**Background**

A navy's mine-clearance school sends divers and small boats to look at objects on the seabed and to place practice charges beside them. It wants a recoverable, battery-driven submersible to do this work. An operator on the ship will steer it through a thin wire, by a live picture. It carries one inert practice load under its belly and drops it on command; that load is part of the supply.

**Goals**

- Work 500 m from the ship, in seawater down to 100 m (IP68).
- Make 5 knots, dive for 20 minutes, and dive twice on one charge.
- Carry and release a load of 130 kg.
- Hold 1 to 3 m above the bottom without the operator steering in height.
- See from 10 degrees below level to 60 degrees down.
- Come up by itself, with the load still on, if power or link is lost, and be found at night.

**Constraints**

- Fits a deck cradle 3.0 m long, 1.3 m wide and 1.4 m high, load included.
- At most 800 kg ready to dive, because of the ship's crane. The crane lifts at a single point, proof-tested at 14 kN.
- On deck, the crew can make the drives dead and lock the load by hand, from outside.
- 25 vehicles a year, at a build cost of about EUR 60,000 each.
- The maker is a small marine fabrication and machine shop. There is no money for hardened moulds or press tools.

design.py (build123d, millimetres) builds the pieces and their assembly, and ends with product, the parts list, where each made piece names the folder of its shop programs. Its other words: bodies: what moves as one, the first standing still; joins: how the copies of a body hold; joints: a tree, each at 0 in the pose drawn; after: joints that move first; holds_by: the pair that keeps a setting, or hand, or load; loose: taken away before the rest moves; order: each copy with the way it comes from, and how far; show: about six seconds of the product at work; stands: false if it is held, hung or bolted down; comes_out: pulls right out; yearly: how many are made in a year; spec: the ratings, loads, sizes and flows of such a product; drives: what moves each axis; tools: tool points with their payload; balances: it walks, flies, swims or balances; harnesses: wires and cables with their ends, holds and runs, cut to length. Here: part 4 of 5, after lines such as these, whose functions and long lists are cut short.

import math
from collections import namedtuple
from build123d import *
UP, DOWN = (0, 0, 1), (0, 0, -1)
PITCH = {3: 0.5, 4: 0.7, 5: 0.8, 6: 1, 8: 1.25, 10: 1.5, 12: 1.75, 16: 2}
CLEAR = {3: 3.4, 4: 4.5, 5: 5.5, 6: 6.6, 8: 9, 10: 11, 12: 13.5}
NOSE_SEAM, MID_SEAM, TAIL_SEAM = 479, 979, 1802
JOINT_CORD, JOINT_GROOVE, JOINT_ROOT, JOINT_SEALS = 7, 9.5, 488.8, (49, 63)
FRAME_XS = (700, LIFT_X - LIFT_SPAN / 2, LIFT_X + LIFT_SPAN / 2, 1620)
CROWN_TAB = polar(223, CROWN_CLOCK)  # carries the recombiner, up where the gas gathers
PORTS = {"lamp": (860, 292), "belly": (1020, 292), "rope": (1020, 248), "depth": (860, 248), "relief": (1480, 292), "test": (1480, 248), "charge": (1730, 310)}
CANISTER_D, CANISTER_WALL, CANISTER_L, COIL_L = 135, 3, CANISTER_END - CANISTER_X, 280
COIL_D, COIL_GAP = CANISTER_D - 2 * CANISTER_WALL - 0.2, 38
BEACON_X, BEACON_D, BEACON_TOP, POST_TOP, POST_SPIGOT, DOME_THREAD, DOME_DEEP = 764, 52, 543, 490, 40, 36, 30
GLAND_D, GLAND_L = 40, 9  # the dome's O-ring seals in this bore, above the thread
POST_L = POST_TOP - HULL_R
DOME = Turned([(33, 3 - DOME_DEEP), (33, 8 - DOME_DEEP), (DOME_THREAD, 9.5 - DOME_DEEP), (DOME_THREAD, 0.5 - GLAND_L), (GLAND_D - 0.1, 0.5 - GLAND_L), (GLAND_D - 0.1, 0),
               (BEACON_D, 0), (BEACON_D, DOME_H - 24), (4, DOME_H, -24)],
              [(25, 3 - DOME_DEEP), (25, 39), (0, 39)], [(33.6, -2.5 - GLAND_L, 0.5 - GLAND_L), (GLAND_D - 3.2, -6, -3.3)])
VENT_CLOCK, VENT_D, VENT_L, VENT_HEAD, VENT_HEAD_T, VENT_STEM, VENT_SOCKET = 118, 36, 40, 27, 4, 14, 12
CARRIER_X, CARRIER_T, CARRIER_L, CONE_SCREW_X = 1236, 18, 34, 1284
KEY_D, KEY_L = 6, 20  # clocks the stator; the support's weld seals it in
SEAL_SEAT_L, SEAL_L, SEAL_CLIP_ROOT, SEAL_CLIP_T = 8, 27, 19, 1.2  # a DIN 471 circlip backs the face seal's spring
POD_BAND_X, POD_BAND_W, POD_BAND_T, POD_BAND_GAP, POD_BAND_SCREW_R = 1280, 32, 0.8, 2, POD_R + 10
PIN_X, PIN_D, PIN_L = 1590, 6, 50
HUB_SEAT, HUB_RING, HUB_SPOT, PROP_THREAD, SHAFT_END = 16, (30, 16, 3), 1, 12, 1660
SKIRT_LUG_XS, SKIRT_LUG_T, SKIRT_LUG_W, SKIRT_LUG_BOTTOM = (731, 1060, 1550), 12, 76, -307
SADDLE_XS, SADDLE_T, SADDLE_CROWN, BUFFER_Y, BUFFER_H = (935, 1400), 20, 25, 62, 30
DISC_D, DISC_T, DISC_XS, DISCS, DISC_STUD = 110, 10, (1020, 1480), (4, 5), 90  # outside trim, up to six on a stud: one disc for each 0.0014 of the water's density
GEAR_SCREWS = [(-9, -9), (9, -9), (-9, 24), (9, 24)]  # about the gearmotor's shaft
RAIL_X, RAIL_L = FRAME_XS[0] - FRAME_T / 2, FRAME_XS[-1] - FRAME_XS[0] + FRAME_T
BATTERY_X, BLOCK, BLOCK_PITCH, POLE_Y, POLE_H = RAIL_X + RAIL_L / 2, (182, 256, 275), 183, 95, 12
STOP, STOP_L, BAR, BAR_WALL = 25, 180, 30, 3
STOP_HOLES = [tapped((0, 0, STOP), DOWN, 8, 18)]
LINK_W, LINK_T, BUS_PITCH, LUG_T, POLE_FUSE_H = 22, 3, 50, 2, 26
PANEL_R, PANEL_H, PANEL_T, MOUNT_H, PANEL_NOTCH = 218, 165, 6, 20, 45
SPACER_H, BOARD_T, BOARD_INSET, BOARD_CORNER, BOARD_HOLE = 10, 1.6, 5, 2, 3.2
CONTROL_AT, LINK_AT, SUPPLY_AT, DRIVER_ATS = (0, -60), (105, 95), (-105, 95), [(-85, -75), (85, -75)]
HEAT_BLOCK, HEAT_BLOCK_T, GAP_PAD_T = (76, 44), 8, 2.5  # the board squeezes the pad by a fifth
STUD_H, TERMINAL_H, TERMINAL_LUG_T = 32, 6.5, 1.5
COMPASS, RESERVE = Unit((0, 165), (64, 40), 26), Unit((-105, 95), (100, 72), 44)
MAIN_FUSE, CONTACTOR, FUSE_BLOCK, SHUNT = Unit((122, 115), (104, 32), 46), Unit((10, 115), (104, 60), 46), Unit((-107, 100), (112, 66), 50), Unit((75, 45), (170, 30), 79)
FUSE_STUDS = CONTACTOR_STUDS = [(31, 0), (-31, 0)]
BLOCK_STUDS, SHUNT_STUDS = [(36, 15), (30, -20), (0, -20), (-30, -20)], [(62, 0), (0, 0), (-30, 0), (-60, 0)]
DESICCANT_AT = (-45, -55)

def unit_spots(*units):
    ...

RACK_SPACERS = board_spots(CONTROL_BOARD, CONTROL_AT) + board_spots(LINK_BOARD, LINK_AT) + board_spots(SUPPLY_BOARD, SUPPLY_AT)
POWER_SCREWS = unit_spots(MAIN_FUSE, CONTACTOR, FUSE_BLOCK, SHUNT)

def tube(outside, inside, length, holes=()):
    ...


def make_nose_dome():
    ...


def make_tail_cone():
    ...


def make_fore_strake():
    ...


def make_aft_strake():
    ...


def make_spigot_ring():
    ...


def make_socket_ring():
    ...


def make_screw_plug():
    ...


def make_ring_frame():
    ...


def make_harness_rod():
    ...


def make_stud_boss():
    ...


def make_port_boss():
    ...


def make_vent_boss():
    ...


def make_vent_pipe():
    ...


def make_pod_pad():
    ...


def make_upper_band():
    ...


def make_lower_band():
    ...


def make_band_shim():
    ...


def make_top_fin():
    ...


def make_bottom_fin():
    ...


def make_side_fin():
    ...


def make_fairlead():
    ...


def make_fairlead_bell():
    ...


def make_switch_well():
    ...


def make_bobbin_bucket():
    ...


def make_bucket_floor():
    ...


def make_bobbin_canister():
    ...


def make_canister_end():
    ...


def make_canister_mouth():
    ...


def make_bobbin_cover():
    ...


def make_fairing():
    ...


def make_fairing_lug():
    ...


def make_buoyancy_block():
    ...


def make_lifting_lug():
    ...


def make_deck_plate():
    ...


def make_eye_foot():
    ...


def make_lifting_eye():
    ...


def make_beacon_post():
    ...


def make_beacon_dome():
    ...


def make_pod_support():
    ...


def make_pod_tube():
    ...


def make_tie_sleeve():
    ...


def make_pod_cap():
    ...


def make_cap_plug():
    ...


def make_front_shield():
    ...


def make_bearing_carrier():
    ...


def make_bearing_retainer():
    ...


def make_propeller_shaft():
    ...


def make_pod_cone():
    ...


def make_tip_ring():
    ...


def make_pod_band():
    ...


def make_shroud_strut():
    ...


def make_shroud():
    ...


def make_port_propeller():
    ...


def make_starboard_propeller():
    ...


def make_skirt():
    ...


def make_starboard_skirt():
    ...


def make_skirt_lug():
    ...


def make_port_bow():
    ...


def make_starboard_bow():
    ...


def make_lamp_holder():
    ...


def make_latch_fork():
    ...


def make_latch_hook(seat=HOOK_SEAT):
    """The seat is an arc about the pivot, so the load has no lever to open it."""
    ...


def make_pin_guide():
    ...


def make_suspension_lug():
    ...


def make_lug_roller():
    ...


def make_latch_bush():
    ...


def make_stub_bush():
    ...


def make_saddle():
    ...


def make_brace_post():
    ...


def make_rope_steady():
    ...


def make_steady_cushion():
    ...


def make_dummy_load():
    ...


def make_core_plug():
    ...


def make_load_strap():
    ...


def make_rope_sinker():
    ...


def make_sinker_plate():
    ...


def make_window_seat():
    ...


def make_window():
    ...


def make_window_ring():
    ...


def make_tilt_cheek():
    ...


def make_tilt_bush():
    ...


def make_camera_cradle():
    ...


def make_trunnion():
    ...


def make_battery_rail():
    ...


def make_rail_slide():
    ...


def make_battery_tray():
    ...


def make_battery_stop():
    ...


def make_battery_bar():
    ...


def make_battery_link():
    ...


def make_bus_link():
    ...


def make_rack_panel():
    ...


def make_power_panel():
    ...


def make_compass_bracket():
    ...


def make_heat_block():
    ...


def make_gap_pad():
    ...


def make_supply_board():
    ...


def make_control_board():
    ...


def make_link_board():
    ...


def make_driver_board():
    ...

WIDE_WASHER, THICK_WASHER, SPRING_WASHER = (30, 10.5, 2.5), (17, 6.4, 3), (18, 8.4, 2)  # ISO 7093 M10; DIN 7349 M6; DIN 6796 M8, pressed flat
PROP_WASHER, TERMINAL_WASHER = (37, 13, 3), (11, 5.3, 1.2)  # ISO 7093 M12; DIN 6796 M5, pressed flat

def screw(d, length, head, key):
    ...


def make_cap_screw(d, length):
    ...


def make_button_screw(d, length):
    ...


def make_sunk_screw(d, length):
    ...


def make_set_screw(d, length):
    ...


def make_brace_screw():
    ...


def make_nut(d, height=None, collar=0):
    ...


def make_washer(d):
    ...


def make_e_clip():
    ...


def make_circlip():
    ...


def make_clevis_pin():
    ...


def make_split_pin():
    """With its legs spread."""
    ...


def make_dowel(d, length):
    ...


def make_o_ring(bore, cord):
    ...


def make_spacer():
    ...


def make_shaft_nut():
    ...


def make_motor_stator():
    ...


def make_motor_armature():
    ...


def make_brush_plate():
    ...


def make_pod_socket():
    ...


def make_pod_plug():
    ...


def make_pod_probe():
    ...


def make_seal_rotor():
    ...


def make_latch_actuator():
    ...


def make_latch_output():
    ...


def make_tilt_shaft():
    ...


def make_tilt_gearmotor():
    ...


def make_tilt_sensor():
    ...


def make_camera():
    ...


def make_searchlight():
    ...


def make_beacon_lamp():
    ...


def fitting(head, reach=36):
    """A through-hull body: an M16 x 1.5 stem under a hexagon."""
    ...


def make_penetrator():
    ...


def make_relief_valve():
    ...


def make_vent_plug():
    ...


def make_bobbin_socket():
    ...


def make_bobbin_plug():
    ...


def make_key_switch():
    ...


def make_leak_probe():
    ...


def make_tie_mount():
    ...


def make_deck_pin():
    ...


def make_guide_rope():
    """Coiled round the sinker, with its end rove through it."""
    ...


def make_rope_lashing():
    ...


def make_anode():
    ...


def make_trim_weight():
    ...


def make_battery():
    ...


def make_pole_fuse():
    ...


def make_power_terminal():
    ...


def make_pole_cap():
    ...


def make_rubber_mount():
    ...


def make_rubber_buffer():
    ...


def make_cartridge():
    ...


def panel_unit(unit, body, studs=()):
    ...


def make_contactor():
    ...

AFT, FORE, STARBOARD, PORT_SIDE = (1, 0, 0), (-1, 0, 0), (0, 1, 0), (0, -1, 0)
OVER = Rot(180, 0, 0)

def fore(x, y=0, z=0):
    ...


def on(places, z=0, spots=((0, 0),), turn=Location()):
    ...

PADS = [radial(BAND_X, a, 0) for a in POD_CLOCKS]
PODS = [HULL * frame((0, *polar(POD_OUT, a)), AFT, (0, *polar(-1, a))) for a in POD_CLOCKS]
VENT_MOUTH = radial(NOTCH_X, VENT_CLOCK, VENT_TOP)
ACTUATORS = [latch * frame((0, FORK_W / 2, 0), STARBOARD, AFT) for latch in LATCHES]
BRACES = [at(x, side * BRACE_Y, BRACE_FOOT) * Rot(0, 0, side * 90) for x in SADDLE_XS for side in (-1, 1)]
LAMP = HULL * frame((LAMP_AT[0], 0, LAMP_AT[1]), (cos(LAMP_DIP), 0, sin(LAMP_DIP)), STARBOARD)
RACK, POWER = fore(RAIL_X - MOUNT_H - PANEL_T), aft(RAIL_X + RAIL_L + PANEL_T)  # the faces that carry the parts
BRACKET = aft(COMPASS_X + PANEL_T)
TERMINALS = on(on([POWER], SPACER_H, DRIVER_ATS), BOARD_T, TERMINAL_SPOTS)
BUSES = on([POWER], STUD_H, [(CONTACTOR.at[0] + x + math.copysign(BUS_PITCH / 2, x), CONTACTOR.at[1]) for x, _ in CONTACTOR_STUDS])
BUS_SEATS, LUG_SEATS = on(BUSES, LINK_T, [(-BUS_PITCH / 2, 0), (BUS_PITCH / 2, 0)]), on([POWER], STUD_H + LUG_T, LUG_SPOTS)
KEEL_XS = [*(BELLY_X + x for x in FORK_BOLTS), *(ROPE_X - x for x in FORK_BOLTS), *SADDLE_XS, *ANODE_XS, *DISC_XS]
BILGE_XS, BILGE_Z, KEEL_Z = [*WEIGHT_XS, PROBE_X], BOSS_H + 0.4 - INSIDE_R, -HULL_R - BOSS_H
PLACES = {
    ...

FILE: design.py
    "Link board": on([RACK], SPACER_H, [LINK_AT]),
    "Driver board": on([POWER], SPACER_H, DRIVER_ATS),
    "Power terminal": TERMINALS,
    "Terminal washer": on(TERMINALS, TERMINAL_H + TERMINAL_LUG_T),
    "Terminal screw": on(TERMINALS, TERMINAL_H + TERMINAL_LUG_T + TERMINAL_WASHER[2]),
    "Heat block": on([POWER], 0, DRIVER_ATS),
    "Gap pad": on([POWER], HEAT_BLOCK_T, DRIVER_ATS),
    "Compass bracket": on([BRACKET], -PANEL_T),
    "Compass": on([BRACKET], 0, [COMPASS.at]),
    "Compass screw": on([BRACKET], 5, unit_spots(COMPASS)),
    "Desiccant": on([RACK], -PANEL_T, [DESICCANT_AT], OVER),
    "Recombiner": [fore(RAIL_X, *CROWN_TAB)],
    "Reserve battery": on([RACK], -PANEL_T, [RESERVE.at], OVER),
    "Reserve screw": on([RACK], -PANEL_T - 5, unit_spots(RESERVE), OVER),
    "Main fuse": on([POWER], 0, [MAIN_FUSE.at]),
    "Contactor": on([POWER], 0, [CONTACTOR.at]),
    "Fuse block": on([POWER], 0, [FUSE_BLOCK.at]),
    "Shunt": on([POWER], 0, [SHUNT.at]),
    "Unit screw": on([POWER], 5, POWER_SCREWS),
    "Bus link": BUSES,
    "Bus washer": BUS_SEATS,
    "Bus screw": on(BUS_SEATS, SPRING_WASHER[2]),
    "Lug washer": LUG_SEATS,
    "Lug screw": on(LUG_SEATS, SPRING_WASHER[2]),
}


def placed(name, piece):
    return [place * piece for place in PLACES[name]]


if __name__ == "__main__":
    assembly = Compound(children=[
        *placed("Nose dome", make_nose_dome()),  # Nose dome
        *placed("Fore strake", make_fore_strake()),  # Fore strake
        *placed("Aft strake", make_aft_strake()),  # Aft strake
        *placed("Tail cone", make_tail_cone()),  # Tail cone
        *placed("Spigot ring", make_spigot_ring()),  # Spigot ring
        *placed("Socket ring", make_socket_ring()),  # Socket ring
        *placed("Hull seal", make_o_ring(488, JOINT_CORD)),  # Hull seal
        *placed("Hull screw", make_sunk_screw(10, 25)),  # Hull screw
        *placed("Screw plug", make_screw_plug()),  # Screw plug
        *placed("Ring frame", make_ring_frame()),  # Ring frame
        *placed("Harness rod", make_harness_rod()),  # Harness rod
        *placed("Stud boss", make_stud_boss()),  # Stud boss
        *placed("Port boss", make_port_boss()),  # Port boss
        *placed("Pod pad", make_pod_pad()),  # Pod pad
        *placed("Pod socket", make_pod_socket()),  # Pod socket
        *placed("Pod plug", make_pod_plug()),  # Pod plug
        *placed("Bulkhead screw", make_sunk_screw(4, 12)),  # Bulkhead screw
        *placed("Pad seal", make_o_ring(32, 2.5)),  # Pad seal
        *placed("Pod bolt", make_cap_screw(12, 35)),  # Pod bolt
        *placed("Upper band", make_upper_band()),  # Upper band
        *placed("Lower band", make_lower_band()),  # Lower band
        *placed("Band shim", make_band_shim()),  # Band shim
        *placed("Band screw", make_button_screw(8, 20)),  # Band screw
        *placed("Penetrator", make_penetrator()),  # Penetrator
        *placed("Depth sensor", fitting(10)),  # Depth sensor
        *placed("Relief valve", make_relief_valve()),  # Relief valve
        *placed("Test port", fitting(12)),  # Test port
        *placed("Charging socket", make_relief_valve()),  # Charging socket
        *placed("Bobbin socket", make_bobbin_socket()),  # Bobbin socket
        *placed("Key switch", make_key_switch()),  # Key switch
        *placed("Port seal", make_o_ring(17, 2.5)),  # Port seal
        *placed("Port nut", make_nut(16, height=8)),  # Port nut
        *placed("Vent boss", make_vent_boss()),  # Vent boss
        *placed("Vent pipe", make_vent_pipe()),  # Vent pipe
        *placed("Vent seal", make_o_ring(17, 2.5)),  # Vent seal
        *placed("Vent plug", make_vent_plug()),  # Vent plug
        *placed("Top fin", make_top_fin()),  # Top fin
        *placed("Bottom fin", make_bottom_fin()),  # Bottom fin
        *placed("Side fin", make_side_fin()),  # Side fin
        *placed("Fairlead", make_fairlead()),  # Fairlead
        *placed("Fairlead eyelet", make_tilt_bush()),  # Fairlead eyelet
        *placed("Fairlead bell", make_fairlead_bell()),  # Fairlead bell
        *placed("Fairlead washer", make_washer(6)),  # Fairlead washer
        *placed("Fairlead screw", make_button_screw(6, 35)),  # Fairlead screw
        *placed("Fairlead nut", make_nut(6, collar=1.8)),  # Fairlead nut
        *placed("Switch well", make_switch_well()),  # Switch well
        *placed("Bobbin bucket", make_bobbin_bucket()),  # Bobbin bucket
        *placed("Bucket floor", make_bucket_floor()),  # Bucket floor
        *placed("Bobbin canister", make_bobbin_canister()),  # Bobbin canister
        *placed("Canister end", make_canister_end()),  # Canister end
        *placed("Canister mouth", make_canister_mouth()),  # Canister mouth
        *placed("Bobbin plug", make_bobbin_plug()),  # Bobbin plug
        *placed("Wire coil", tube(COIL_D, 40, COIL_L)),  # Wire coil
        *placed("Bobbin cover", make_bobbin_cover()),  # Bobbin cover
        *placed("Cover screw", make_sunk_screw(4, 16)),  # Cover screw
        *placed("Fairing", make_fairing()),  # Fairing
        *placed("Fairing lug", make_fairing_lug()),  # Fairing lug
        *placed("Fairing screw", make_button_screw(6, 16)),  # Fairing screw
        *placed("Buoyancy block", make_buoyancy_block()),  # Buoyancy block
        *placed("Lifting lug", make_lifting_lug()),  # Lifting lug
        *placed("Deck plate", make_deck_plate()),  # Deck plate
        *placed("Eye foot", make_eye_foot()),  # Eye foot
        *placed("Lifting eye", make_lifting_eye()),  # Lifting eye
        *placed("Eye screw", make_sunk_screw(10, 35)),  # Eye screw
        *placed("Beacon post", make_beacon_post()),  # Beacon post
        *placed("Beacon lamp", make_beacon_lamp()),  # Beacon lamp
        *placed("Beacon seal", make_o_ring(36, 2)),  # Beacon seal
        *placed("Beacon dome", make_beacon_dome()),  # Beacon dome
        *placed("Pod support", make_pod_support()),  # Pod support
        *placed("Pod tube", make_pod_tube()),  # Pod tube
        *placed("Pod cap", make_pod_cap()),  # Pod cap
        *placed("Cap plug", make_cap_plug()),  # Cap plug
        *placed("Cap screw", make_button_screw(6, 16)),  # Cap screw
        *placed("Front shield", make_front_shield()),  # Front shield
        *placed("Shield seal", make_o_ring(165, 3)),  # Shield seal
        *placed("Tie seal", make_o_ring(6, 2)),  # Tie seal
        *placed("Tie washer", tube(*THICK_WASHER)),  # Tie washer
        *placed("Tie bolt", make_cap_screw(6, 438)),  # Tie bolt
        *placed("Tie sleeve", make_tie_sleeve()),  # Tie sleeve
        *placed("Stator key", make_dowel(KEY_D, KEY_L)),  # Stator key
        *placed("Motor stator", make_motor_stator()),  # Motor stator
        *placed("Motor armature", make_motor_armature()),  # Motor armature
        *placed("Brush plate", make_brush_plate()),  # Brush plate
        *placed("Brush screw", make_cap_screw(5, 16)),  # Brush screw
        *placed("Pod probe", make_pod_probe()),  # Pod probe
        *placed("Propeller shaft", make_propeller_shaft()),  # Propeller shaft
        *placed("Front bearing inner", tube(31.5, 25, 15)),  # Front bearing inner
        *placed("Front bearing outer", tube(52, 31.6, 15)),  # Front bearing outer
        *placed("Thrust bearing inner", tube(36, 25, 15)),  # Thrust bearing inner
        *placed("Thrust bearing outer", tube(52, 36.1, 15)),  # Thrust bearing outer
        *placed("Shaft nut", make_shaft_nut()),  # Shaft nut
        *placed("Bearing carrier", make_bearing_carrier()),  # Bearing carrier
        *placed("Bearing retainer", make_bearing_retainer()),  # Bearing retainer
        *placed("Retainer screw", make_cap_screw(5, 16)),  # Retainer screw
        *placed("Pod cone", make_pod_cone()),  # Pod cone
        *placed("Tip ring", make_tip_ring()),  # Tip ring
        *placed("Cone seal", make_o_ring(169, 3)),  # Cone seal
        *placed("Cone screw", make_sunk_screw(6, 20)),  # Cone screw
        *placed("Seal cup", tube(39.8, 33.2, SEAL_SEAT_L)),  # Seal cup
        *placed("Seal seat", tube(34, 22, SEAL_SEAT_L)),  # Seal seat
        *placed("Seal rotor", make_seal_rotor()),  # Seal rotor
        *placed("Seal clip", make_circlip()),  # Seal clip
        *placed("Wet bearing inner", tube(27, 20, 12)),  # Wet bearing inner
        *placed("Wet bearing outer", tube(42, 27.1, 12)),  # Wet bearing outer
        *placed("Hub washer", tube(*HUB_RING)),  # Hub washer
        *placed("Pod band", make_pod_band()),  # Pod band
        *placed("Pod band sleeve", tube(10, 5.3, 2 * POD_BAND_GAP)),  # Pod band sleeve
        *placed("Pod band screw", make_cap_screw(5, 12)),  # Pod band screw
        *placed("Pod band nut", make_nut(5, collar=1.5)),  # Pod band nut
        *placed("Shroud strut", make_shroud_strut()),  # Shroud strut
        *placed("Shroud", make_shroud()),  # Shroud
        *placed("Port propeller", make_port_propeller()),  # Port propeller
        *placed("Starboard propeller", make_starboard_propeller()),  # Starboard propeller
        *placed("Drive pin", make_dowel(PIN_D, PIN_L)),  # Drive pin
        *placed("Propeller washer", tube(*PROP_WASHER)),  # Propeller washer
        *placed("Propeller nut", make_nut(PROP_THREAD, collar=3.6)),  # Propeller nut
        *placed("Skirt", make_skirt()),  # Skirt
        *placed("Starboard skirt", make_starboard_skirt()),  # Starboard skirt
        *placed("Skirt lug", make_skirt_lug()),  # Skirt lug
        *placed("Port bow", make_port_bow()),  # Port bow
        *placed("Starboard bow", make_starboard_bow()),  # Starboard bow
        *placed("Skirt washer", make_washer(8)),  # Skirt washer
        *placed("Skirt screw", make_button_screw(8, 16)),  # Skirt screw
        *placed("Bonding screw", make_cap_screw(6, 16)),  # Bonding screw
        *placed("Lamp holder", make_lamp_holder()),  # Lamp holder
        *placed("Searchlight", make_searchlight()),  # Searchlight
        *placed("Lamp screw", make_set_screw(6, 10)),  # Lamp screw
        *placed("Latch fork", make_latch_fork()),  # Latch fork
        *placed("Latch bush", make_latch_bush()),  # Latch bush
        *placed("Stub bush", make_stub_bush()),  # Stub bush
        *placed("Latch hook", make_latch_hook()),  # Latch hook
        *placed("Latch actuator", make_latch_actuator()),  # Latch actuator
        *placed("Latch output", make_latch_output()),  # Latch output
        *placed("Latch clip", make_e_clip()),  # Latch clip
        *placed("Actuator screw", make_cap_screw(6, 20)),  # Actuator screw
        *placed("Fork screw", make_cap_screw(10, 70)),  # Fork screw
        *placed("Pin guide", make_pin_guide()),  # Pin guide
        *placed("Deck pin", make_deck_pin()),  # Deck pin
        *placed("Saddle", make_saddle()),  # Saddle
        *placed("Saddle buffer", make_rubber_buffer()),  # Saddle buffer
        *placed("Saddle screw", make_cap_screw(10, 40)),  # Saddle screw
        *placed("Brace post", make_brace_post()),  # Brace post
        *placed("Brace screw", make_brace_screw()),  # Brace screw
        *placed("Brace nut", make_nut(12, height=6)),  # Brace nut
        *placed("Rope steady", make_rope_steady()),  # Rope steady
        *placed("Steady cushion", make_steady_cushion()),  # Steady cushion
        *placed("Steady washer", make_washer(8)),  # Steady washer
        *placed("Steady screw", make_cap_screw(8, 16)),  # Steady screw
        *placed("Anode", make_anode()),  # Anode
        *placed("Anode screw", make_cap_screw(10, 25)),  # Anode screw
        *placed("Trim stud", screw(10, DISC_STUD, [(10, 0)], 0)),  # Trim stud
        *placed("Trim disc", tube(DISC_D, CLEAR[10], DISC_T)),  # Trim disc
        *placed("Trim washer", tube(*WIDE_WASHER)),  # Trim washer
        *placed("Trim nut", make_nut(10, collar=3)),  # Trim nut
        *placed("Dummy load", make_dummy_load()),  # Dummy load
        *placed("Core plug", make_core_plug()),  # Core plug
        *placed("Load strap", make_load_strap()),  # Load strap
        *placed("Strap screw", make_button_screw(6, 12)),  # Strap screw
        *placed("Suspension lug", make_suspension_lug()),  # Suspension lug
        *placed("Lug roller", make_lug_roller()),  # Lug roller
        *placed("Roller pin", make_clevis_pin()),  # Roller pin
        *placed("Roller washer", make_washer(10)),  # Roller washer
        *placed("Split pin", make_split_pin()),  # Split pin
        *placed("Suspension screw", make_sunk_screw(8, 25)),  # Suspension screw
        *placed("Rope sinker", make_rope_sinker()),  # Rope sinker
        *placed("Sinker plate", make_sinker_plate()),  # Sinker plate
        *placed("Sinker screw", make_sunk_screw(8, 25)),  # Sinker screw
        *placed("Guide rope", make_guide_rope()),  # Guide rope
        *placed("Rope lashing", make_rope_lashing()),  # Rope lashing
        *placed("Window seat", make_window_seat()),  # Window seat
        *placed("Window", make_window()),  # Window
        *placed("Window seal", make_o_ring(139, 3)),  # Window seal
        *placed("Window ring", make_window_ring()),  # Window ring
        *placed("Window screw", make_sunk_screw(4, 12)),  # Window screw
        *placed("Tilt cheek", make_tilt_cheek()),  # Tilt cheek
        *placed("Cheek screw", make_cap_screw(5, 16)),  # Cheek screw
        *placed("Tilt bush", make_tilt_bush()),  # Tilt bush
        *placed("Trunnion", make_trunnion()),  # Trunnion
        *placed("Camera cradle", make_camera_cradle()),  # Camera cradle
        *placed("Camera", make_camera()),  # Camera
        *placed("Cradle screw", make_set_screw(4, 8)),  # Cradle screw
        *placed("Tilt gearmotor", make_tilt_gearmotor()),  # Tilt gearmotor
        *placed("Tilt output", make_tilt_shaft()),  # Tilt output
        *placed("Tilt sensor", make_tilt_sensor()),  # Tilt sensor
        *placed("Tilt sensor shaft", make_tilt_shaft()),  # Tilt sensor shaft
        *placed("Tilt screw", make_sunk_screw(3, 12)),  # Tilt screw
        *placed("Battery rail", make_battery_rail()),  # Battery rail
        *placed("Rail slide", make_rail_slide()),  # Rail slide
        *placed("Slide screw", make_sunk_screw(4, 12)),  # Slide screw
        *placed("Battery tray", make_battery_tray()),  # Battery tray
        *placed("Tray screw", make_cap_screw(8, 16)),  # Tray screw
        *placed("Battery stop", make_battery_stop()),  # Battery stop
        *placed("Battery", make_battery()),  # Battery
        *placed("Battery pad", make_steady_cushion()),  # Battery pad
        *placed("Battery bar", make_battery_bar()),  # Battery bar
        *placed("Bar rod", screw(8, 320, [(8, 0)], 0)),  # Bar rod
        *placed("Bar washer", make_washer(8)),  # Bar washer
        *placed("Bar nut", make_nut(8, collar=2.4)),  # Bar nut
        *placed("Battery link", make_battery_link()),  # Battery link
        *placed("Pole washer", tube(*SPRING_WASHER)),  # Pole washer
        *placed("Pole screw", make_cap_screw(8, 16)),  # Pole screw
        *placed("Pole fuse", make_pole_fuse()),  # Pole fuse
        *placed("Pole cap", make_pole_cap()),  # Pole cap
        *placed("Trim weight", make_trim_weight()),  # Trim weight
        *placed("Weight washer", tube(*WIDE_WASHER)),  # Weight washer
        *placed("Weight screw", make_cap_screw(10, 60)),  # Weight screw
        *placed("Leak probe", make_leak_probe()),  # Leak probe
        *placed("Tie mount", make_tie_mount()),  # Tie mount
        *placed("Rack panel", make_rack_panel()),  # Rack panel
        *placed("Power panel", make_power_panel()),  # Power panel
        *placed("Rubber mount", make_rubber_mount()),  # Rubber mount
        *placed("Panel screw", make_cap_screw(8, 16)),  # Panel screw
        *placed("Spacer", make_spacer()),  # Spacer
        *placed("Board screw", make_cap_screw(3, 6)),  # Board screw
        *placed("Supply board", make_supply_board()),  # Supply board

        *placed("Control board", make_control_board()),  # Control board
        *placed("Link board", make_link_board()),  # Link board
        *placed("Driver board", make_driver_board()),  # Driver board
        *placed("Power terminal", make_power_terminal()),  # Power terminal
        *placed("Terminal washer", tube(*TERMINAL_WASHER)),  # Terminal washer
        *placed("Terminal screw", make_cap_screw(5, 8)),  # Terminal screw
        *placed("Heat block", make_heat_block()),  # Heat block
        *placed("Gap pad", make_gap_pad()),  # Gap pad
        *placed("Compass bracket", make_compass_bracket()),  # Compass bracket
        *placed("Compass", panel_unit(COMPASS, (40, 40, 24))),  # Compass
        *placed("Compass screw", make_cap_screw(4, 10)),  # Compass screw
        *placed("Desiccant", make_cartridge()),  # Desiccant
        *placed("Recombiner", make_cartridge()),  # Recombiner
        *placed("Reserve battery", panel_unit(RESERVE, (72, 70, 66))),  # Reserve battery
        *placed("Reserve screw", make_cap_screw(4, 10)),  # Reserve screw
        *placed("Main fuse", panel_unit(MAIN_FUSE, (80, 26, 26), FUSE_STUDS)),  # Main fuse
        *placed("Contactor", make_contactor()),  # Contactor
        *placed("Fuse block", panel_unit(FUSE_BLOCK, (90, 60, 24), BLOCK_STUDS)),  # Fuse block
        *placed("Shunt", panel_unit(SHUNT, (146, 24, 24), SHUNT_STUDS)),  # Shunt
        *placed("Unit screw", make_cap_screw(4, 10)),  # Unit screw
        *placed("Bus link", make_bus_link()),  # Bus link
        *placed("Bus washer", tube(*SPRING_WASHER)),  # Bus washer
        *placed("Bus screw", make_cap_screw(8, 16)),  # Bus screw
        *placed("Lug washer", tube(*SPRING_WASHER)),  # Lug washer
        *placed("Lug screw", make_cap_screw(8, 16)),  # Lug screw
    ])

# ---- What each piece is
MARINE = "aluminium 5052-H32"
BAR_ALLOY, CAST_ALLOY, STAINLESS, ACETAL = "aluminium 6061-T6", "aluminium A356", "stainless steel 316", "acetal (POM)"
GLASS_EPOXY = "glass-filled epoxy"
YELLOW, PALE = "#e3bd45 paint", "#b9b0a2 plastic"
FRONT_BEARING = "cylindrical roller bearing NU205 C4, 25 x 52 x 15"
THRUST_BEARING, WET_BEARING = "angular contact ball bearing 7205, 25 x 52 x 15", "full ceramic ball bearing 6004, 20 x 42 x 12"
ACTUATOR = "subsea rotary actuator 12 V 30 W, self-locking worm gear motor, 30 N m, 4 rpm, with stops and end switches"
MOTOR = "frameless four-pole DC motor 32 V 1400 W, 1000 rpm, 13.5 N m"
GEARMOTOR = "self-locking worm gear motor 12 V 3 W, 1.5 N m, 3.3 rpm"
TILT_SENSOR = "potentiometer 10k with two limit switches, 6 mm shaft"


def made(folder, material, finish, **more):
    return {"folder": folder, "material": material, "finish": finish, **more}


def bought(name, finish, material=None, grams=None, threads=None):
    entry = {"bought": name, "finish": finish, "material": material, "grams": grams, "threads": threads}
    return {key: value for key, value in entry.items() if value}


def thread(male, d, start, end, spot=(0, 0), pitch=None):
    return {"male": male, "d": d, "pitch": pitch or PITCH[d], "from": [*spot, start], "to": [*spot, end]}


def inserts(spots):
    return [thread(False, 8, STUD_H, STUD_H - 17, spot) for spot in spots]


STEM = [thread(True, 16, 0, -36, pitch=1.5)]
GEAR_THREADS = [thread(False, 3, 0, 6, (x, -z)) for x, z in GEAR_SCREWS]
PIECES = {
    "Nose dome": made("nose_dome", MARINE, YELLOW),
    "Fore strake": made("fore_strake", MARINE, YELLOW),
    "Aft strake": made("aft_strake", MARINE, YELLOW),
    "Tail cone": made("tail_cone", MARINE, YELLOW),
    "Spigot ring": made("spigot_ring", MARINE, YELLOW),
    "Socket ring": made("socket_ring", MARINE, YELLOW),
    "Hull seal": bought("ORING 488x7", "black rubber", "rubber NBR"),
    "Hull screw": bought("ISO10642 M10x25", "stainless steel", STAINLESS),
    "Screw plug": made("screw_plug", "rubber EPDM", "black rubber"),
    "Ring frame": made("ring_frame", MARINE, "aluminium"),
    "Harness rod": made("harness_rod", BAR_ALLOY, "aluminium"),
    "Stud boss": made("stud_boss", BAR_ALLOY, YELLOW),
    "Port boss": made("port_boss", BAR_ALLOY, YELLOW),
    "Pod pad": made("pod_pad", BAR_ALLOY, YELLOW),
    "Pod socket": bought("wet-mate bulkhead socket, hard anodised, 2 x 100 A and 3 x 5 A, 30 bar open face, with leads", "black paint", BAR_ALLOY, 125),
    "Pod plug": bought("wet-mate bulkhead plug, hard anodised, 2 x 100 A and 3 x 5 A, 30 bar open face", "black paint", BAR_ALLOY, 150),
    "Bulkhead screw": bought("ISO10642 M4x12", "stainless steel", STAINLESS),
    "Pad seal": bought("ORING 32x2.5", "black rubber", "rubber NBR"),
    "Pod bolt": bought("ISO4762 M12x35", "stainless steel", STAINLESS),
    "Upper band": made("upper_band", STAINLESS, "stainless steel"),
    "Lower band": made("lower_band", STAINLESS, "stainless steel"),
    "Band shim": made("band_shim", MARINE, "aluminium"),
    "Band screw": bought("ISO7380 M8x20", "stainless steel", STAINLESS),
    "Penetrator": bought("elbow hull penetrator M16, hard anodised, 30 bar", "black paint", BAR_ALLOY, 55, STEM),
    "Depth sensor": bought("depth sensor 0 to 16 bar, 12 V", "stainless steel", STAINLESS, 90, STEM),
    "Relief valve": bought("relief valve M16, opens outward at 0.3 bar", "stainless steel", STAINLESS, 110, STEM),
    "Test port": bought("vacuum test port M16 with plug", "stainless steel", STAINLESS, 90, STEM),
    "Charging socket": bought("charging socket 48 V 20 A with blocking diode and pressure cap, 30 bar", "stainless steel", STAINLESS, 120, STEM),
    "Bobbin socket": bought("wet-mate coaxial bulkhead socket M16, push-on, 30 bar open face", "black plastic", GLASS_EPOXY, 35, STEM),
    "Key switch": bought("sealed key switch 48 V 5 A, 30 bar", "red plastic", STAINLESS, 90, [thread(True, 16, 0, -40, pitch=1.5)]),
    "Port seal": bought("ORING 17x2.5", "black rubber", "rubber NBR"),
    "Port nut": bought("ISO4035 M16x1.5", "stainless steel", STAINLESS),
    "Vent boss": made("vent_boss", BAR_ALLOY, YELLOW),
    "Vent pipe": made("vent_pipe", MARINE, "aluminium"),
    "Vent seal": bought("ORING 17x2.5", "black rubber", "rubber NBR"),
    "Vent plug": bought("hexagon socket screw plug M16 x 1.5, hard anodised, 30 bar", YELLOW, BAR_ALLOY, 13, [thread(True, 16, 0, -VENT_STEM, pitch=1.5)]),
    "Top fin": made("top_fin", MARINE, YELLOW),
    "Bottom fin": made("bottom_fin", MARINE, YELLOW),
    "Side fin": made("side_fin", MARINE, YELLOW),
    "Fairlead": made("fairlead", "PA12", PALE),
    "Fairlead eyelet": made("tilt_bush", "phosphor bronze", "bronze"),
    "Fairlead bell": made("fairlead_bell", "PA12", PALE),
    "Fairlead washer": bought("ISO7089 M6", "stainless steel", STAINLESS),
    "Fairlead screw": bought("ISO7380 M6x35", "stainless steel", STAINLESS),
    "Fairlead nut": bought("ISO7040 M6", "stainless steel", STAINLESS),
    "Switch well": made("switch_well", BAR_ALLOY, "#2b2b2b paint"),
    "Bobbin bucket": made("bobbin_bucket", BAR_ALLOY, YELLOW),
    "Bucket floor": made("bucket_floor", BAR_ALLOY, YELLOW),
    "Bobbin canister": made("bobbin_canister", "PVC", "grey plastic"),
    "Canister end": made("canister_end", "PVC", "grey plastic"),
    "Canister mouth": made("canister_mouth", "PVC", "grey plastic"),
    "Bobbin plug": bought("wet-mate coaxial plug, push-on, 30 bar, moulded on the wire", "black rubber", "rubber CR", 18),
    "Wire coil": bought("coil of 1000 m coaxial cable 1.8 mm, centre feed", "orange plastic", "PVC", 6000),
    "Bobbin cover": made("bobbin_cover", ACETAL, "#e3bd45 plastic"),
    "Cover screw": bought("ISO10642 M4x16", "stainless steel", STAINLESS),
    "Fairing": made("fairing", "ASA", "#a3222f plastic"),
    "Fairing lug": made("fairing_lug", MARINE, YELLOW),
    "Fairing screw": bought("ISO7380 M6x16", "stainless steel", STAINLESS),
    "Buoyancy block": made("buoyancy_block", "foam", "#d9c9a0 plastic"),  # rigid pressure-rated PVC foam
    "Lifting lug": made("lifting_lug", MARINE, YELLOW),
    "Deck plate": made("deck_plate", STAINLESS, "stainless steel"),
    "Eye foot": made("eye_foot", "structural steel S355", "#3a3a3a paint"),
    "Lifting eye": made("lifting_eye", "alloy steel 42CrMo4", "#3a3a3a paint"),
    "Eye screw": bought("ISO10642 M10x35", "stainless steel", STAINLESS),
    "Beacon post": made("beacon_post", BAR_ALLOY, YELLOW, threads=[thread(False, DOME_THREAD, POST_L - GLAND_L, POST_L - DOME_DEEP + 4, pitch=1.5)]),
    "Beacon lamp": bought("xenon flash lamp 12 V 3 W", "#3a2a26 plastic", "PC", 40),
    "Beacon seal": bought("ORING 36x2", "black rubber", "rubber NBR"),
    "Beacon dome": made("beacon_dome", "acrylic", "clear", threads=[thread(True, DOME_THREAD, DOME.grooves[0][1], 8 - DOME_DEEP, pitch=1.5)]),
    "Pod support": made("pod_support", BAR_ALLOY, YELLOW),
    "Pod tube": made("pod_tube", BAR_ALLOY, YELLOW),
    "Pod cap": made("pod_cap", CAST_ALLOY, YELLOW),
    "Cap plug": made("cap_plug", BAR_ALLOY, YELLOW),
    "Cap screw": bought("ISO7380 M6x16", "stainless steel", STAINLESS),
    "Front shield": made("front_shield", BAR_ALLOY, "aluminium"),
    "Shield seal": bought("ORING 165x3", "black rubber", "rubber NBR"),
    "Tie seal": bought("ORING 6x2", "black rubber", "rubber NBR"),
    "Tie washer": bought("thick washer DIN 7349 M6", "stainless steel", STAINLESS, 5),
    "Tie bolt": bought("through bolt M6 x 438, socket head", "stainless steel", STAINLESS, 100, [thread(True, 6, -408, -438)]),
    "Tie sleeve": made("tie_sleeve", BAR_ALLOY, "aluminium"),
    "Stator key": bought("ISO2338 6x20", "stainless steel", STAINLESS),
    "Motor stator": bought(MOTOR, "blackened steel", "mild steel S235", 8300),
    "Motor armature": bought(MOTOR, "copper", "electrical steel M400-50A", 11500),
    "Brush plate": bought("brush plate 32 V 55 A, with four carbon brushes and a thermistor", "#6b4423 plastic", "bakelite", 520),
    "Brush screw": bought("ISO4762 M5x16", "stainless steel", STAINLESS),
    "Pod probe": bought("leak probe 5 V, M6 stem", "white plastic", ACETAL, 4, [thread(True, 6, 0, -CARRIER_T - 6)]),
    "Propeller shaft": made("propeller_shaft", STAINLESS, "stainless steel"),
    "Front bearing inner": bought(FRONT_BEARING, "steel", "bearing steel 100Cr6", 35),
    "Front bearing outer": bought(FRONT_BEARING, "steel", "bearing steel 100Cr6", 95),
    "Thrust bearing inner": bought(THRUST_BEARING, "steel", "bearing steel 100Cr6", 50),
    "Thrust bearing outer": bought(THRUST_BEARING, "steel", "bearing steel 100Cr6", 80),
    "Shaft nut": bought("self-locking bearing nut KM5, M25 x 1.5", "steel", "steel C45", 25, [thread(False, 25, 0, 7, pitch=1.5)]),
    "Bearing carrier": made("bearing_carrier", BAR_ALLOY, "aluminium"),
    "Bearing retainer": made("bearing_retainer", MARINE, "aluminium"),
    "Retainer screw": bought("ISO4762 M5x16", "stainless steel", STAINLESS),
    "Pod cone": made("pod_cone", CAST_ALLOY, YELLOW),
    "Tip ring": made("tip_ring", BAR_ALLOY, "aluminium"),
    "Cone seal": bought("ORING 169x3", "black rubber", "rubber NBR"),
    "Cone screw": bought("ISO10642 M6x20", "stainless steel", STAINLESS),
    "Seal cup": bought("NBR cup of a 20 mm face seal seat", "black rubber", "rubber NBR", 3),
    "Seal seat": bought("ceramic seat of a 20 mm face seal", "white plastic", "ceramic", 16),
    "Seal rotor": bought("spring-loaded carbon face seal with bellows, 20 mm shaft, 16 bar", "stainless steel", STAINLESS, 60),
    "Seal clip": bought("circlip DIN 471 20 x 1.2", "stainless steel", STAINLESS, 1.5) | {"flexible": True},
    "Wet bearing inner": bought(WET_BEARING, "white plastic", "ceramic", 16),
    "Wet bearing outer": bought(WET_BEARING, "white plastic", "ceramic", 36),
    "Hub washer": bought("spacer ring 16 x 30 x 3", "stainless steel", STAINLESS, 12),
    "Pod band": made("pod_band", STAINLESS, "stainless steel", flexible=True),
    "Pod band sleeve": bought("spacer sleeve 10 x 5.3 x 4", "stainless steel", STAINLESS, 2),
    "Pod band screw": bought("ISO4762 M5x12", "stainless steel", STAINLESS),
    "Pod band nut": bought("ISO7040 M5", "stainless steel", STAINLESS),
    "Shroud strut": made("shroud_strut", MARINE, YELLOW),
    "Shroud": made("shroud", MARINE, YELLOW),
    "Port propeller": made("port_propeller", "PA12", "#2e2c2c plastic"),
    "Starboard propeller": made("starboard_propeller", "PA12", "#2e2c2c plastic"),
    "Drive pin": bought("ISO2338 6x50", "stainless steel", STAINLESS),
    "Propeller washer": bought("wide washer ISO 7093 M12", "stainless steel", STAINLESS, 22),
    "Propeller nut": bought("ISO7040 M12", "stainless steel", STAINLESS),
    "Skirt": made("skirt", MARINE, YELLOW),
    "Starboard skirt": made("starboard_skirt", MARINE, YELLOW),
    "Skirt lug": made("skirt_lug", BAR_ALLOY, YELLOW),
    "Port bow": made("port_bow", "PA12", YELLOW),
    "Starboard bow": made("starboard_bow", "PA12", YELLOW),
    "Skirt washer": bought("ISO7089 M8", "stainless steel", STAINLESS),
    "Skirt screw": bought("ISO7380 M8x16", "stainless steel", STAINLESS),
    "Bonding screw": bought("ISO4762 M6x16", "stainless steel", STAINLESS),
    "Lamp holder": made("lamp_holder", MARINE, YELLOW),
    "Searchlight": bought("subsea halogen lamp 32 V 150 W, 30 bar", "dark grey paint", BAR_ALLOY, 450),
    "Lamp screw": bought("ISO4026 M6x10", "stainless steel", STAINLESS),
    "Latch fork": made("latch_fork", BAR_ALLOY, "aluminium"),
    "Latch bush": made("latch_bush", ACETAL, "white plastic"),
    "Stub bush": made("stub_bush", ACETAL, "white plastic"),
    "Latch hook": made("latch_hook", STAINLESS, "stainless steel"),
    "Latch actuator": bought(ACTUATOR, "black paint", BAR_ALLOY, 950),
    "Latch output": bought(ACTUATOR, "stainless steel", STAINLESS, 90),
    "Latch clip": bought("DIN6799 9", "stainless steel", STAINLESS),
    "Actuator screw": bought("ISO4762 M6x20", "stainless steel", STAINLESS),
    "Fork screw": bought("ISO4762 M10x70", "stainless steel", STAINLESS),
    "Pin guide": made("pin_guide", BAR_ALLOY, "aluminium"),
    "Deck pin": bought("ball-lock pin 8 x 225", "stainless steel", STAINLESS, 130),
    "Saddle": made("saddle", MARINE, "aluminium"),
    "Saddle buffer": bought("rubber buffer 25 x 30, M8 stud, 30 N/mm", "black rubber", "rubber EPDM", 28, [thread(True, 8, 0, -10)]),
    "Saddle screw": bought("ISO4762 M10x40", "stainless steel", STAINLESS),
    "Brace post": made("brace_post", BAR_ALLOY, YELLOW),
    "Brace screw": bought("ISO4017 M12x40", "stainless steel", STAINLESS),
    "Brace nut": bought("ISO4035 M12", "stainless steel", STAINLESS),
    "Rope steady": made("rope_steady", MARINE, "aluminium"),
    "Steady cushion": made("steady_cushion", "rubber EPDM", "black rubber"),
    "Steady washer": bought("ISO7089 M8", "stainless steel", STAINLESS),
    "Steady screw": bought("ISO4762 M8x16", "stainless steel", STAINLESS),
    "Anode": bought("zinc disc anode 60 x 20", "zinc", "zinc", 340),
    "Anode screw": bought("ISO4762 M10x25", "stainless steel", STAINLESS),
    "Trim stud": bought("ROD M10x90", "stainless steel", STAINLESS),
    "Trim disc": bought("plastic-coated hard lead trim disc 110 x 10", "grey paint", "lead", 1030),
    "Trim washer": bought("wide washer ISO 7093 M10", "stainless steel", STAINLESS, 12),
    "Trim nut": bought("ISO7040 M10", "stainless steel", STAINLESS),
    "Dummy load": made("dummy_load", "cast iron", "#43372a paint"),
    "Core plug": made("core_plug", "cast iron", "#43372a paint"),
    "Load strap": made("load_strap", STAINLESS, "#12261c paint", flexible=True),
    "Strap screw": bought("ISO7380 M6x12", "stainless steel", STAINLESS),
    "Suspension lug": made("suspension_lug", STAINLESS, "stainless steel"),
    "Lug roller": made("lug_roller", "phosphor bronze", "bronze"),
    "Roller pin": bought("clevis pin ISO 2341 B 10 x 45 x 3.2 x 38", "stainless steel", STAINLESS, 35),
    "Roller washer": bought("ISO7089 M10", "stainless steel", STAINLESS),
    "Split pin": bought("split pin ISO 1234 3.2 x 20", "stainless steel", STAINLESS, 1.3) | {"set": True},
    "Suspension screw": bought("ISO10642 M8x25", "stainless steel", STAINLESS),
    "Rope sinker": made("rope_sinker", "brass C360", "brass"),
    "Sinker plate": made("sinker_plate", "brass C260", "brass"),
    "Sinker screw": bought("ISO10642 M8x25", "stainless steel", STAINLESS),
    "Guide rope": bought("guide rope 22 mm, 5.5 m, of 18 mm lead slugs in a braid, 2.7 kg/m, coiled", "#4a4a48 plastic", "lead-cored polyester rope", 14850),
    "Rope lashing": bought("webbing lashing strap 25 x 500 with quick-release buckle, 1 kN, opened by a 5 mm pull pin with a toggle", "black fabric", "polyester webbing", 75),
    "Window seat": made("window_seat", BAR_ALLOY, YELLOW),
    "Window": made("window", "acrylic", "clear"),
    "Window seal": bought("ORING 139x3", "black rubber", "rubber NBR"),
    "Window ring": made("window_ring", MARINE, "aluminium"),
    "Window screw": bought("ISO10642 M4x12", "stainless steel", STAINLESS),
    "Tilt cheek": made("tilt_cheek", "aluminium 6063-T6", "aluminium"),
    "Cheek screw": bought("ISO4762 M5x16", "stainless steel", STAINLESS),
    "Tilt bush": made("tilt_bush", "phosphor bronze", "bronze"),
    "Trunnion": made("trunnion", STAINLESS, "stainless steel"),
    "Camera cradle": made("camera_cradle", BAR_ALLOY, "aluminium"),
    "Camera": bought("low-light video camera 12 V 2 W, 40 mm barrel", "black paint", BAR_ALLOY, 150),
    "Cradle screw": bought("ISO4026 M4x8", "stainless steel", STAINLESS),
    "Tilt gearmotor": bought(GEARMOTOR, "zinc", "zinc", 170, GEAR_THREADS),
    "Tilt output": bought(GEARMOTOR, "steel", "steel C45", 6),
    "Tilt sensor": bought(TILT_SENSOR, "blue plastic", "PBT-GF30", 35, GEAR_THREADS),
    "Tilt sensor shaft": bought(TILT_SENSOR, "steel", "steel C45", 6),
    "Tilt screw": bought("ISO10642 M3x12", "stainless steel", STAINLESS),
    "Battery rail": made("battery_rail", "aluminium 6063-T6", "aluminium"),
    "Rail slide": made("rail_slide", ACETAL, "white plastic"),
    "Slide screw": bought("ISO10642 M4x12", "stainless steel", STAINLESS),
    "Battery tray": made("battery_tray", MARINE, "grey paint"),
    "Tray screw": bought("ISO4762 M8x16", "stainless steel", STAINLESS),
    "Battery stop": made("battery_stop", BAR_ALLOY, "grey paint", threads=[thread(False, 8, STOP, STOP - STOP_HOLES[0].tap)]),
    "Battery": bought("sealed lead-acid battery 8 V 145 Ah", "dark grey plastic", "PP", 38000, [thread(False, 8, BLOCK[2] + POLE_H, BLOCK[2] + POLE_H - 17, (0, y)) for y in (-POLE_Y, POLE_Y)]),
    "Battery pad": made("steady_cushion", "rubber EPDM", "black rubber"),
    "Battery bar": made("battery_bar", "aluminium 6063-T6", "aluminium"),
    "Bar rod": bought("ROD M8x320", "stainless steel", STAINLESS),
    "Bar washer": bought("ISO7089 M8", "stainless steel", STAINLESS),
    "Bar nut": bought("ISO7040 M8", "stainless steel", STAINLESS),
    "Battery link": made("battery_link", "copper", "copper"),
    "Pole washer": bought("conical washer DIN 6796 M8", "stainless steel", STAINLESS, 3),
    "Pole screw": bought("ISO4762 M8x16", "stainless steel", STAINLESS),
    "Pole fuse": bought("battery terminal fuse 200 A 58 V, M8", "black plastic", "PBT-GF30 V0", 60, [thread(True, 8, 0, -10), thread(False, 8, POLE_FUSE_H, POLE_FUSE_H - 15)]),
    "Pole cap": bought("insulating cap for an M8 terminal", "black rubber", "rubber EPDM", 4),
    "Trim weight": bought("hard lead trim weight 140 x 120 x 68", "grey paint", "lead", 12200),
    "Weight washer": bought("wide washer ISO 7093 M10", "stainless steel", STAINLESS, 12),
    "Weight screw": bought("ISO4762 M10x60", "stainless steel", STAINLESS),
    "Leak probe": bought("bilge leak probe 5 V", "white plastic", ACETAL, 25, [thread(True, 10, 0, -12)]),
    "Tie mount": bought("cable tie mount 25 x 12, for bonding", "white plastic", "ABS", 2),
    "Rack panel": made("rack_panel", MARINE, "aluminium"),
    "Power panel": made("power_panel", MARINE, "aluminium"),
    "Rubber mount": bought("rubber mount 25 x 20, M8 stud and insert", "black rubber", "rubber NR", 28, [thread(True, 8, 0, -10), thread(False, 8, MOUNT_H, MOUNT_H - 13)]),
    "Panel screw": bought("ISO4762 M8x16", "stainless steel", STAINLESS),
    "Spacer": bought("hexagon spacer M3 x 10, male and female", "brass", "brass C360", 2, [thread(True, 3, 0, -5), thread(False, 3, SPACER_H, SPACER_H - 7)]),
    "Board screw": bought("ISO4762 M3x6", "stainless steel", STAINLESS),
    "Supply board": made("supply_board", "FR4", "green plastic"),
    "Control board": made("control_board", "FR4", "green plastic"),
    "Link board": made("link_board", "FR4", "green plastic"),
    "Driver board": made("driver_board", "FR4", "green plastic"),
    "Power terminal": bought("solder terminal Wuerth WP-THRBU 74650195, M5", "tin", "brass C360", 5, [thread(False, 5, TERMINAL_H, 0)]),
    "Terminal washer": bought("conical washer DIN 6796 M5", "stainless steel", STAINLESS, 1),
    "Terminal screw": bought("ISO4762 M5x8", "stainless steel", STAINLESS),
    "Heat block": made("heat_block", MARINE, "aluminium"),
    "Gap pad": made("gap_pad", "silicone", "grey rubber"),  # soft and filled to carry heat
    "Compass bracket": made("compass_bracket", MARINE, "aluminium"),
    "Compass": bought("fluxgate compass sensor 12 V 0.5 W", "grey plastic", "ABS", 60),
    "Compass screw": bought("ISO4762 M4x10", "stainless steel", STAINLESS),
    "Desiccant": bought("silica gel cartridge 50 x 60", "white plastic", "PP", 100, [thread(True, 6, 0, -6)]),
    "Recombiner": bought("catalytic hydrogen recombiner cartridge 50 x 60", "stainless steel", STAINLESS, 140, [thread(True, 6, 0, -6)]),
    "Reserve battery": bought("primary lithium battery 12 V 11 Ah, 4 A, with its protection and thermal fuse", "blue plastic", "ABS V0", 540),
    "Reserve screw": bought("ISO4762 M4x10", "stainless steel", STAINLESS),
    "Main fuse": bought("main fuse 150 A 58 V in its holder, with taps fused at 2 A and 20 A", "black plastic", "PBT-GF30 V0", 160, inserts(FUSE_STUDS)),
    "Contactor": bought("sealed contactor 200 A, coil 32 V 3 W", "black plastic", "PBT-GF30 V0", 430, inserts(CONTACTOR_STUDS)),
    "Fuse block": bought("fuse block 58 V with fuses of 60, 60 and 10 A", "red plastic", "PBT-GF30 V0", 240, inserts(BLOCK_STUDS)),
    "Shunt": bought("shunt 200 A 50 mV with a three-way return bar", "brass", "brass C260", 330, inserts(SHUNT_STUDS)),
    "Unit screw": bought("ISO4762 M4x10", "stainless steel", STAINLESS),
    "Bus link": made("bus_link", "copper", "copper"),
    "Bus washer": bought("conical washer DIN 6796 M8", "stainless steel", STAINLESS, 3),
    "Bus screw": bought("ISO4762 M8x16", "stainless steel", STAINLESS),
    "Lug washer": bought("conical washer DIN 6796 M8", "stainless steel", STAINLESS, 3),
    "Lug screw": bought("ISO4762 M8x16", "stainless steel", STAINLESS),
}


def every(*names):
    return [f"{name}-{k + 1}" for name in names for k in range(len(PLACES[name]))]


def half(k, *names):
    """The copies that belong to the first or second of two like groups."""
    return [copy for name in names for copy in every(name)[(k - 1) * len(PLACES[name]) // 2:k * len(PLACES[name]) // 2]]


def point(place, *xyz):
    return [round(v, 3) for v in (place * Pos(*xyz)).position]


def way(place, *xyz):
    return [round(v, 5) for v in (place * Pos(*xyz)).position - place.position]


def place_of(copy):
    name, _, k = copy.rpartition("-")
    return PLACES[name][int(k) - 1]


# ---- Joins; all welds are TIG
# Screws with no lock nut or spring washer go in with medium thread locker, but for those of the anodes; it is not listed
def joined(copies, others, kind):
    return [[copy, others[k * len(others) // len(copies)], kind] for k, copy in enumerate(copies)]


def to_shell(name, stations):
    return [[copy, "Fore strake-1" if x < MID_SEAM else "Aft strake-1", "weld"] for copy, x in zip(every(name), stations)]


MIDDLE_BLOCK, NOSE_BOSS = "Buoyancy block-3", every("Stud boss")[-1]
JOINS = [
    *([a, b, "weld"] for a, b in [("Nose dome-1", "Spigot ring-1"), ("Window seat-1", "Nose dome-1"), ("Socket ring-1", "Fore strake-1"), ("Fore strake-1", "Aft strake-1"),
                                  ("Aft strake-1", "Spigot ring-2"), ("Socket ring-2", "Tail cone-1"), ("Bucket floor-1", "Bobbin bucket-1"),
                                  (NOSE_BOSS, "Nose dome-1"), ("Compass bracket-1", "Nose dome-1")]),
    ["Pin guide-1", "Latch fork-1", "glue"], ["Bobbin plug-1", "Canister end-1", "press"],
    *joined(every("Top fin", "Bottom fin", "Side fin", "Switch well", "Bobbin bucket"), ["Tail cone-1"], "weld"),
    *joined(every("Beacon post", "Vent boss", "Fairing lug", "Lamp holder"), ["Fore strake-1"], "weld"),
    *joined(every("Pod pad", "Lifting lug"), ["Aft strake-1"], "weld"),
    *to_shell("Ring frame", FRAME_XS), *to_shell("Stud boss", KEEL_XS + BILGE_XS), *to_shell("Port boss", [x for x, _ in PORTS.values()]),
    *to_shell("Skirt lug", sorted(2 * SKIRT_LUG_XS)), *to_shell("Brace post", sorted(2 * SADDLE_XS)),
    *([block, "Lifting lug-1" if block == MIDDLE_BLOCK else "Fairing-1", "glue"] for block in every("Buoyancy block")),
    *([bar, ring, "weld"] for bar in every("Battery rail", "Harness rod") for ring in every("Ring frame")),
    *(join for a, b, kind in [
        ("Eye foot", "Lifting eye", "weld"), ("Battery stop", "Battery tray", "weld"), ("Pod support", "Pod tube", "weld"),
        ("Shroud strut", "Pod cone", "weld"), ("Shroud strut", "Shroud", "weld"),
        ("Screw plug", "Socket ring", "press"), ("Stator key", "Pod tube", "press"), ("Latch bush", "Latch fork", "press"), ("Stub bush", "Latch fork", "press"),
        ("Pole cap", "Pole screw", "press"), ("Tilt bush", "Tilt cheek", "press"), ("Motor armature", "Propeller shaft", "press"),
        ("Front bearing inner", "Propeller shaft", "press"), ("Front bearing outer", "Front shield", "press"),
        ("Hull seal", "Spigot ring", "press"), ("Window seal", "Window", "press"),  # stretched on
        ("Seal rotor", "Propeller shaft", "press"), ("Seal cup", "Pod cone", "press"), ("Seal seat", "Seal cup", "press"),  # bellows and cup grip by their rubber
        ("Motor stator", "Pod tube", "glue"),  # a wicking grade, once it is home
        ("Wet bearing outer", "Pod cone", "glue"), ("Tip ring", "Pod cone", "glue"), ("Tie sleeve", "Bearing carrier", "glue"), ("Steady cushion", "Rope steady", "glue"),
        ("Battery pad", "Battery bar", "glue"), ("Core plug", "Dummy load", "glue"), ("Cap plug", "Pod cap", "glue"), ("Vent pipe", "Vent boss", "glue"),
        ("Port bow", "Starboard bow", "glue"), ("Fairlead eyelet", "Fairlead", "glue"), ("Fairlead bell", "Fairlead", "glue"),
        ("Tie mount", "Nose dome", "glue"), ("Heat block", "Power panel", "glue"), ("Gap pad", "Heat block", "glue"), ("Power terminal", "Driver board", "solder"),
        ("Wire coil", "Bobbin canister", "glue"), ("Canister end", "Bobbin canister", "glue"), ("Canister mouth", "Bobbin canister", "glue"),
        ("Guide rope", "Rope sinker", "linked"), ("Rope lashing", "Sinker plate", "tie"), ("Rope lashing", "Guide rope", "tie"),
    ] for join in joined(every(a), every(b), kind)),
]


# ---- Order of assembly
def put(copies, source=None, travel=60, **more):
    copies = [copies] if isinstance(copies, str) else copies
    return {"put": copies, **({"from": list(source), "travel": travel} if source else {}), **more}


def each(copies, travel=50, axis=UP):
    """Steps that bring each copy in along an axis of its own."""
    ways = {}
    for copy in copies:
        ways.setdefault((copy.rpartition("-")[0], *way(place_of(copy), *axis)), []).append(copy)
    return [put(alike, key[1:], travel) for key, alike in ways.items()]


def group(name, *steps):
    return {"group": name, "steps": list(steps)}


def pod_steps(k):
    def mine(*names):
        return half(k, *names)

    pod, pad, propeller = PODS[k - 1], PADS[k - 1], ("Port propeller-1", "Starboard propeller-1")[k - 1]
    return [
        group(f"cone {k}", put(mine("Pod cone")), *each(mine("Shroud strut"), axis=(0, 1, 0)), put(mine("Shroud"), AFT), put(mine("Tip ring"), AFT, 100), put(mine("Cone seal"), FORE)),
        group(f"carrier {k}", put(mine("Bearing carrier")), *(put(list(rings), AFT) for rings in zip(mine("Thrust bearing inner"), mine("Thrust bearing outer"))),
              *each(mine("Bearing retainer", "Retainer screw")), put(mine("Brush plate"), FORE), *each(mine("Brush screw"), 100),
              put(mine("Tie sleeve"), FORE), *each(mine("Pod probe"))),
        group(f"rotor {k}", put(mine("Propeller shaft")), put(mine("Motor armature"), FORE, 400), put(mine("Front bearing inner"), FORE),
              put(f"@carrier {k}", AFT, 520), put(mine("Shaft nut"), AFT, 420)),
        group(f"shield {k}", put(mine("Front shield")), put(mine("Front bearing outer"), AFT), put(mine("Shield seal"), AFT)),
        *(group(f"{name} {k}", put(mine(f"Pod {name}")), *each([f"Pad seal-{seal}"], axis=DOWN)) for name, seal in (("socket", k), ("plug", k + 2))),
        group(f"pod {k}", put(mine("Pod tube")), *each(mine("Stator key")), *each(mine("Pod support"), axis=DOWN), put(mine("Motor stator"), FORE, 320), put(f"@rotor {k}", AFT, 480),
              put(f"@plug {k}", way(pad, *DOWN)), *each(every("Bulkhead screw")[2 * k + 2:2 * k + 4]),
              put(f"@shield {k}", FORE), put(mine("Tie seal"), FORE), *each(mine("Tie washer", "Tie bolt"), 480), put(f"@cone {k}", AFT, 430), *each(mine("Cone screw")),
              *each(mine("Seal cup", "Seal seat", "Seal rotor", "Seal clip"), 160), put(mine("Wet bearing inner", "Wet bearing outer"), AFT, 120), put(mine("Hub washer"), AFT, 120),
              put(mine("Drive pin"), path=[way(pod, 45, 0, 0), [100, 0, 0]]), *each([propeller, *mine("Propeller washer", "Propeller nut")], 100),
              put(mine("Pod band"), in_place="wound"), put(mine("Pod band sleeve"), AFT), *each(mine("Pod band screw", "Pod band nut"), 120), put(mine("Pod cap"), FORE), put(mine("Cap plug"), FORE), *each(mine("Cap screw"))),
        put(f"@socket {k}", way(pad, *UP)), *each(every("Bulkhead screw")[2 * k - 2:2 * k]), put(f"@pod {k}", way(pad, *UP), 100), *each(mine("Pod bolt"), 300),
    ]


def latch_steps(k):
    return [
        group(f"latch {k}", put(f"Latch fork-{k}"), *each(half(k, "Latch bush", "Stub bush")), put(f"Latch hook-{k}", DOWN, 80),
              put(half(k, "Latch actuator", "Latch output"), way(ACTUATORS[k - 1], *UP)), *each(half(k, "Actuator screw"), 160),
              *each(half(k, "Latch clip"), axis=FORE)),
        group(f"saddle {k}", put(f"Saddle-{k}"), put(half(k, "Saddle buffer"), DOWN)),
    ]


def roller_steps(k):
    return [put(f"Lug roller-{k}", UP), *each(half(k, "Roller pin", "Roller washer", "Split pin"))]


def brace_steps(k):
    return [group(f"brace {k}", put(f"Brace screw-{k}"), put(f"Brace nut-{k}", UP)), put(f"@brace {k}", DOWN)]


ON_RACK = len(RACK_SPACERS)
INTO_NOSE = [[0, 0, 150], [300, 0, 0]]
ORDER = [
    # the centre hull is welded
    put("Aft strake-1"), *(put(f"Ring frame-{k}", AFT, 750) for k in (2, 3, 4)), put("Fore strake-1", FORE), put("Ring frame-1", FORE, 160),
    put(every("Stud boss")[len(KEEL_XS):-1], path=[[0, 0, 200], [-1300, 0, 0]]), put(every("Battery rail", "Harness rod"), FORE, 1100),
    put("Socket ring-1", FORE), put("Spigot ring-2", AFT), *each(every("Stud boss")[:len(KEEL_XS)] + every("Port boss", "Vent boss", "Pod pad", "Beacon post")),
    put(every("Lifting lug", "Fairing lug"), UP, 260), put(every("Skirt lug", "Lamp holder", "Brace post"), DOWN, 120),
    # pods and bands
    put("Upper band-1", UP, 550), put("Lower band-1", DOWN, 300), put(every("Band shim"), AFT, 160),
    *each(every("Band screw"), 300),
    *pod_steps(1), *pod_steps(2),
    # fittings, ballast and latches
    put("Vent pipe-1", path=[way(VENT_MOUTH, 0, 0, -VENT_SOCKET - 3), [0, 0, -250], [-400, 0, 0]]), *each(every("Vent seal", "Vent plug")),
    *each(every("Port seal")[:len(PORTS)] + every("Penetrator", "Depth sensor", "Relief valve", "Test port", "Charging socket"), 150),
    *(put(nut, path=[way(place_of(nut), 0, 0, 200), [-1300, 0, 0]]) for nut in every("Port nut")[:len(PORTS)]),
    *(put(copies, path=[[0, 0, 150], [-1400, 0, 0]]) for copies in (*map(every, ("Trim weight", "Weight washer", "Weight screw")), "Leak probe-1", *map(every, ("Rail slide", "Slide screw")))),
    put(every("Rope steady"), DOWN), put(every("Steady cushion"), DOWN), *each(every("Steady washer", "Steady screw")),
    *latch_steps(1), *latch_steps(2), put("@latch 2", path=[[0, 0, -8], [130, 0, 0], [0, 0, -150]]),
    *(put(f"@{name}", DOWN, 150) for name in ("latch 1", "saddle 1", "saddle 2")),
    *each(every("Fork screw", "Saddle screw", "Anode", "Anode screw"), 150), put("Searchlight-1", way(LAMP, *DOWN), 100), *each(every("Lamp screw"), 200),
    *each(every("Pin guide", "Trim stud")), *(put(disc, DOWN, 100) for disc in every("Trim disc")), *each(every("Trim washer", "Trim nut")),
    *(step for k in range(len(BRACES)) for step in brace_steps(k + 1)),
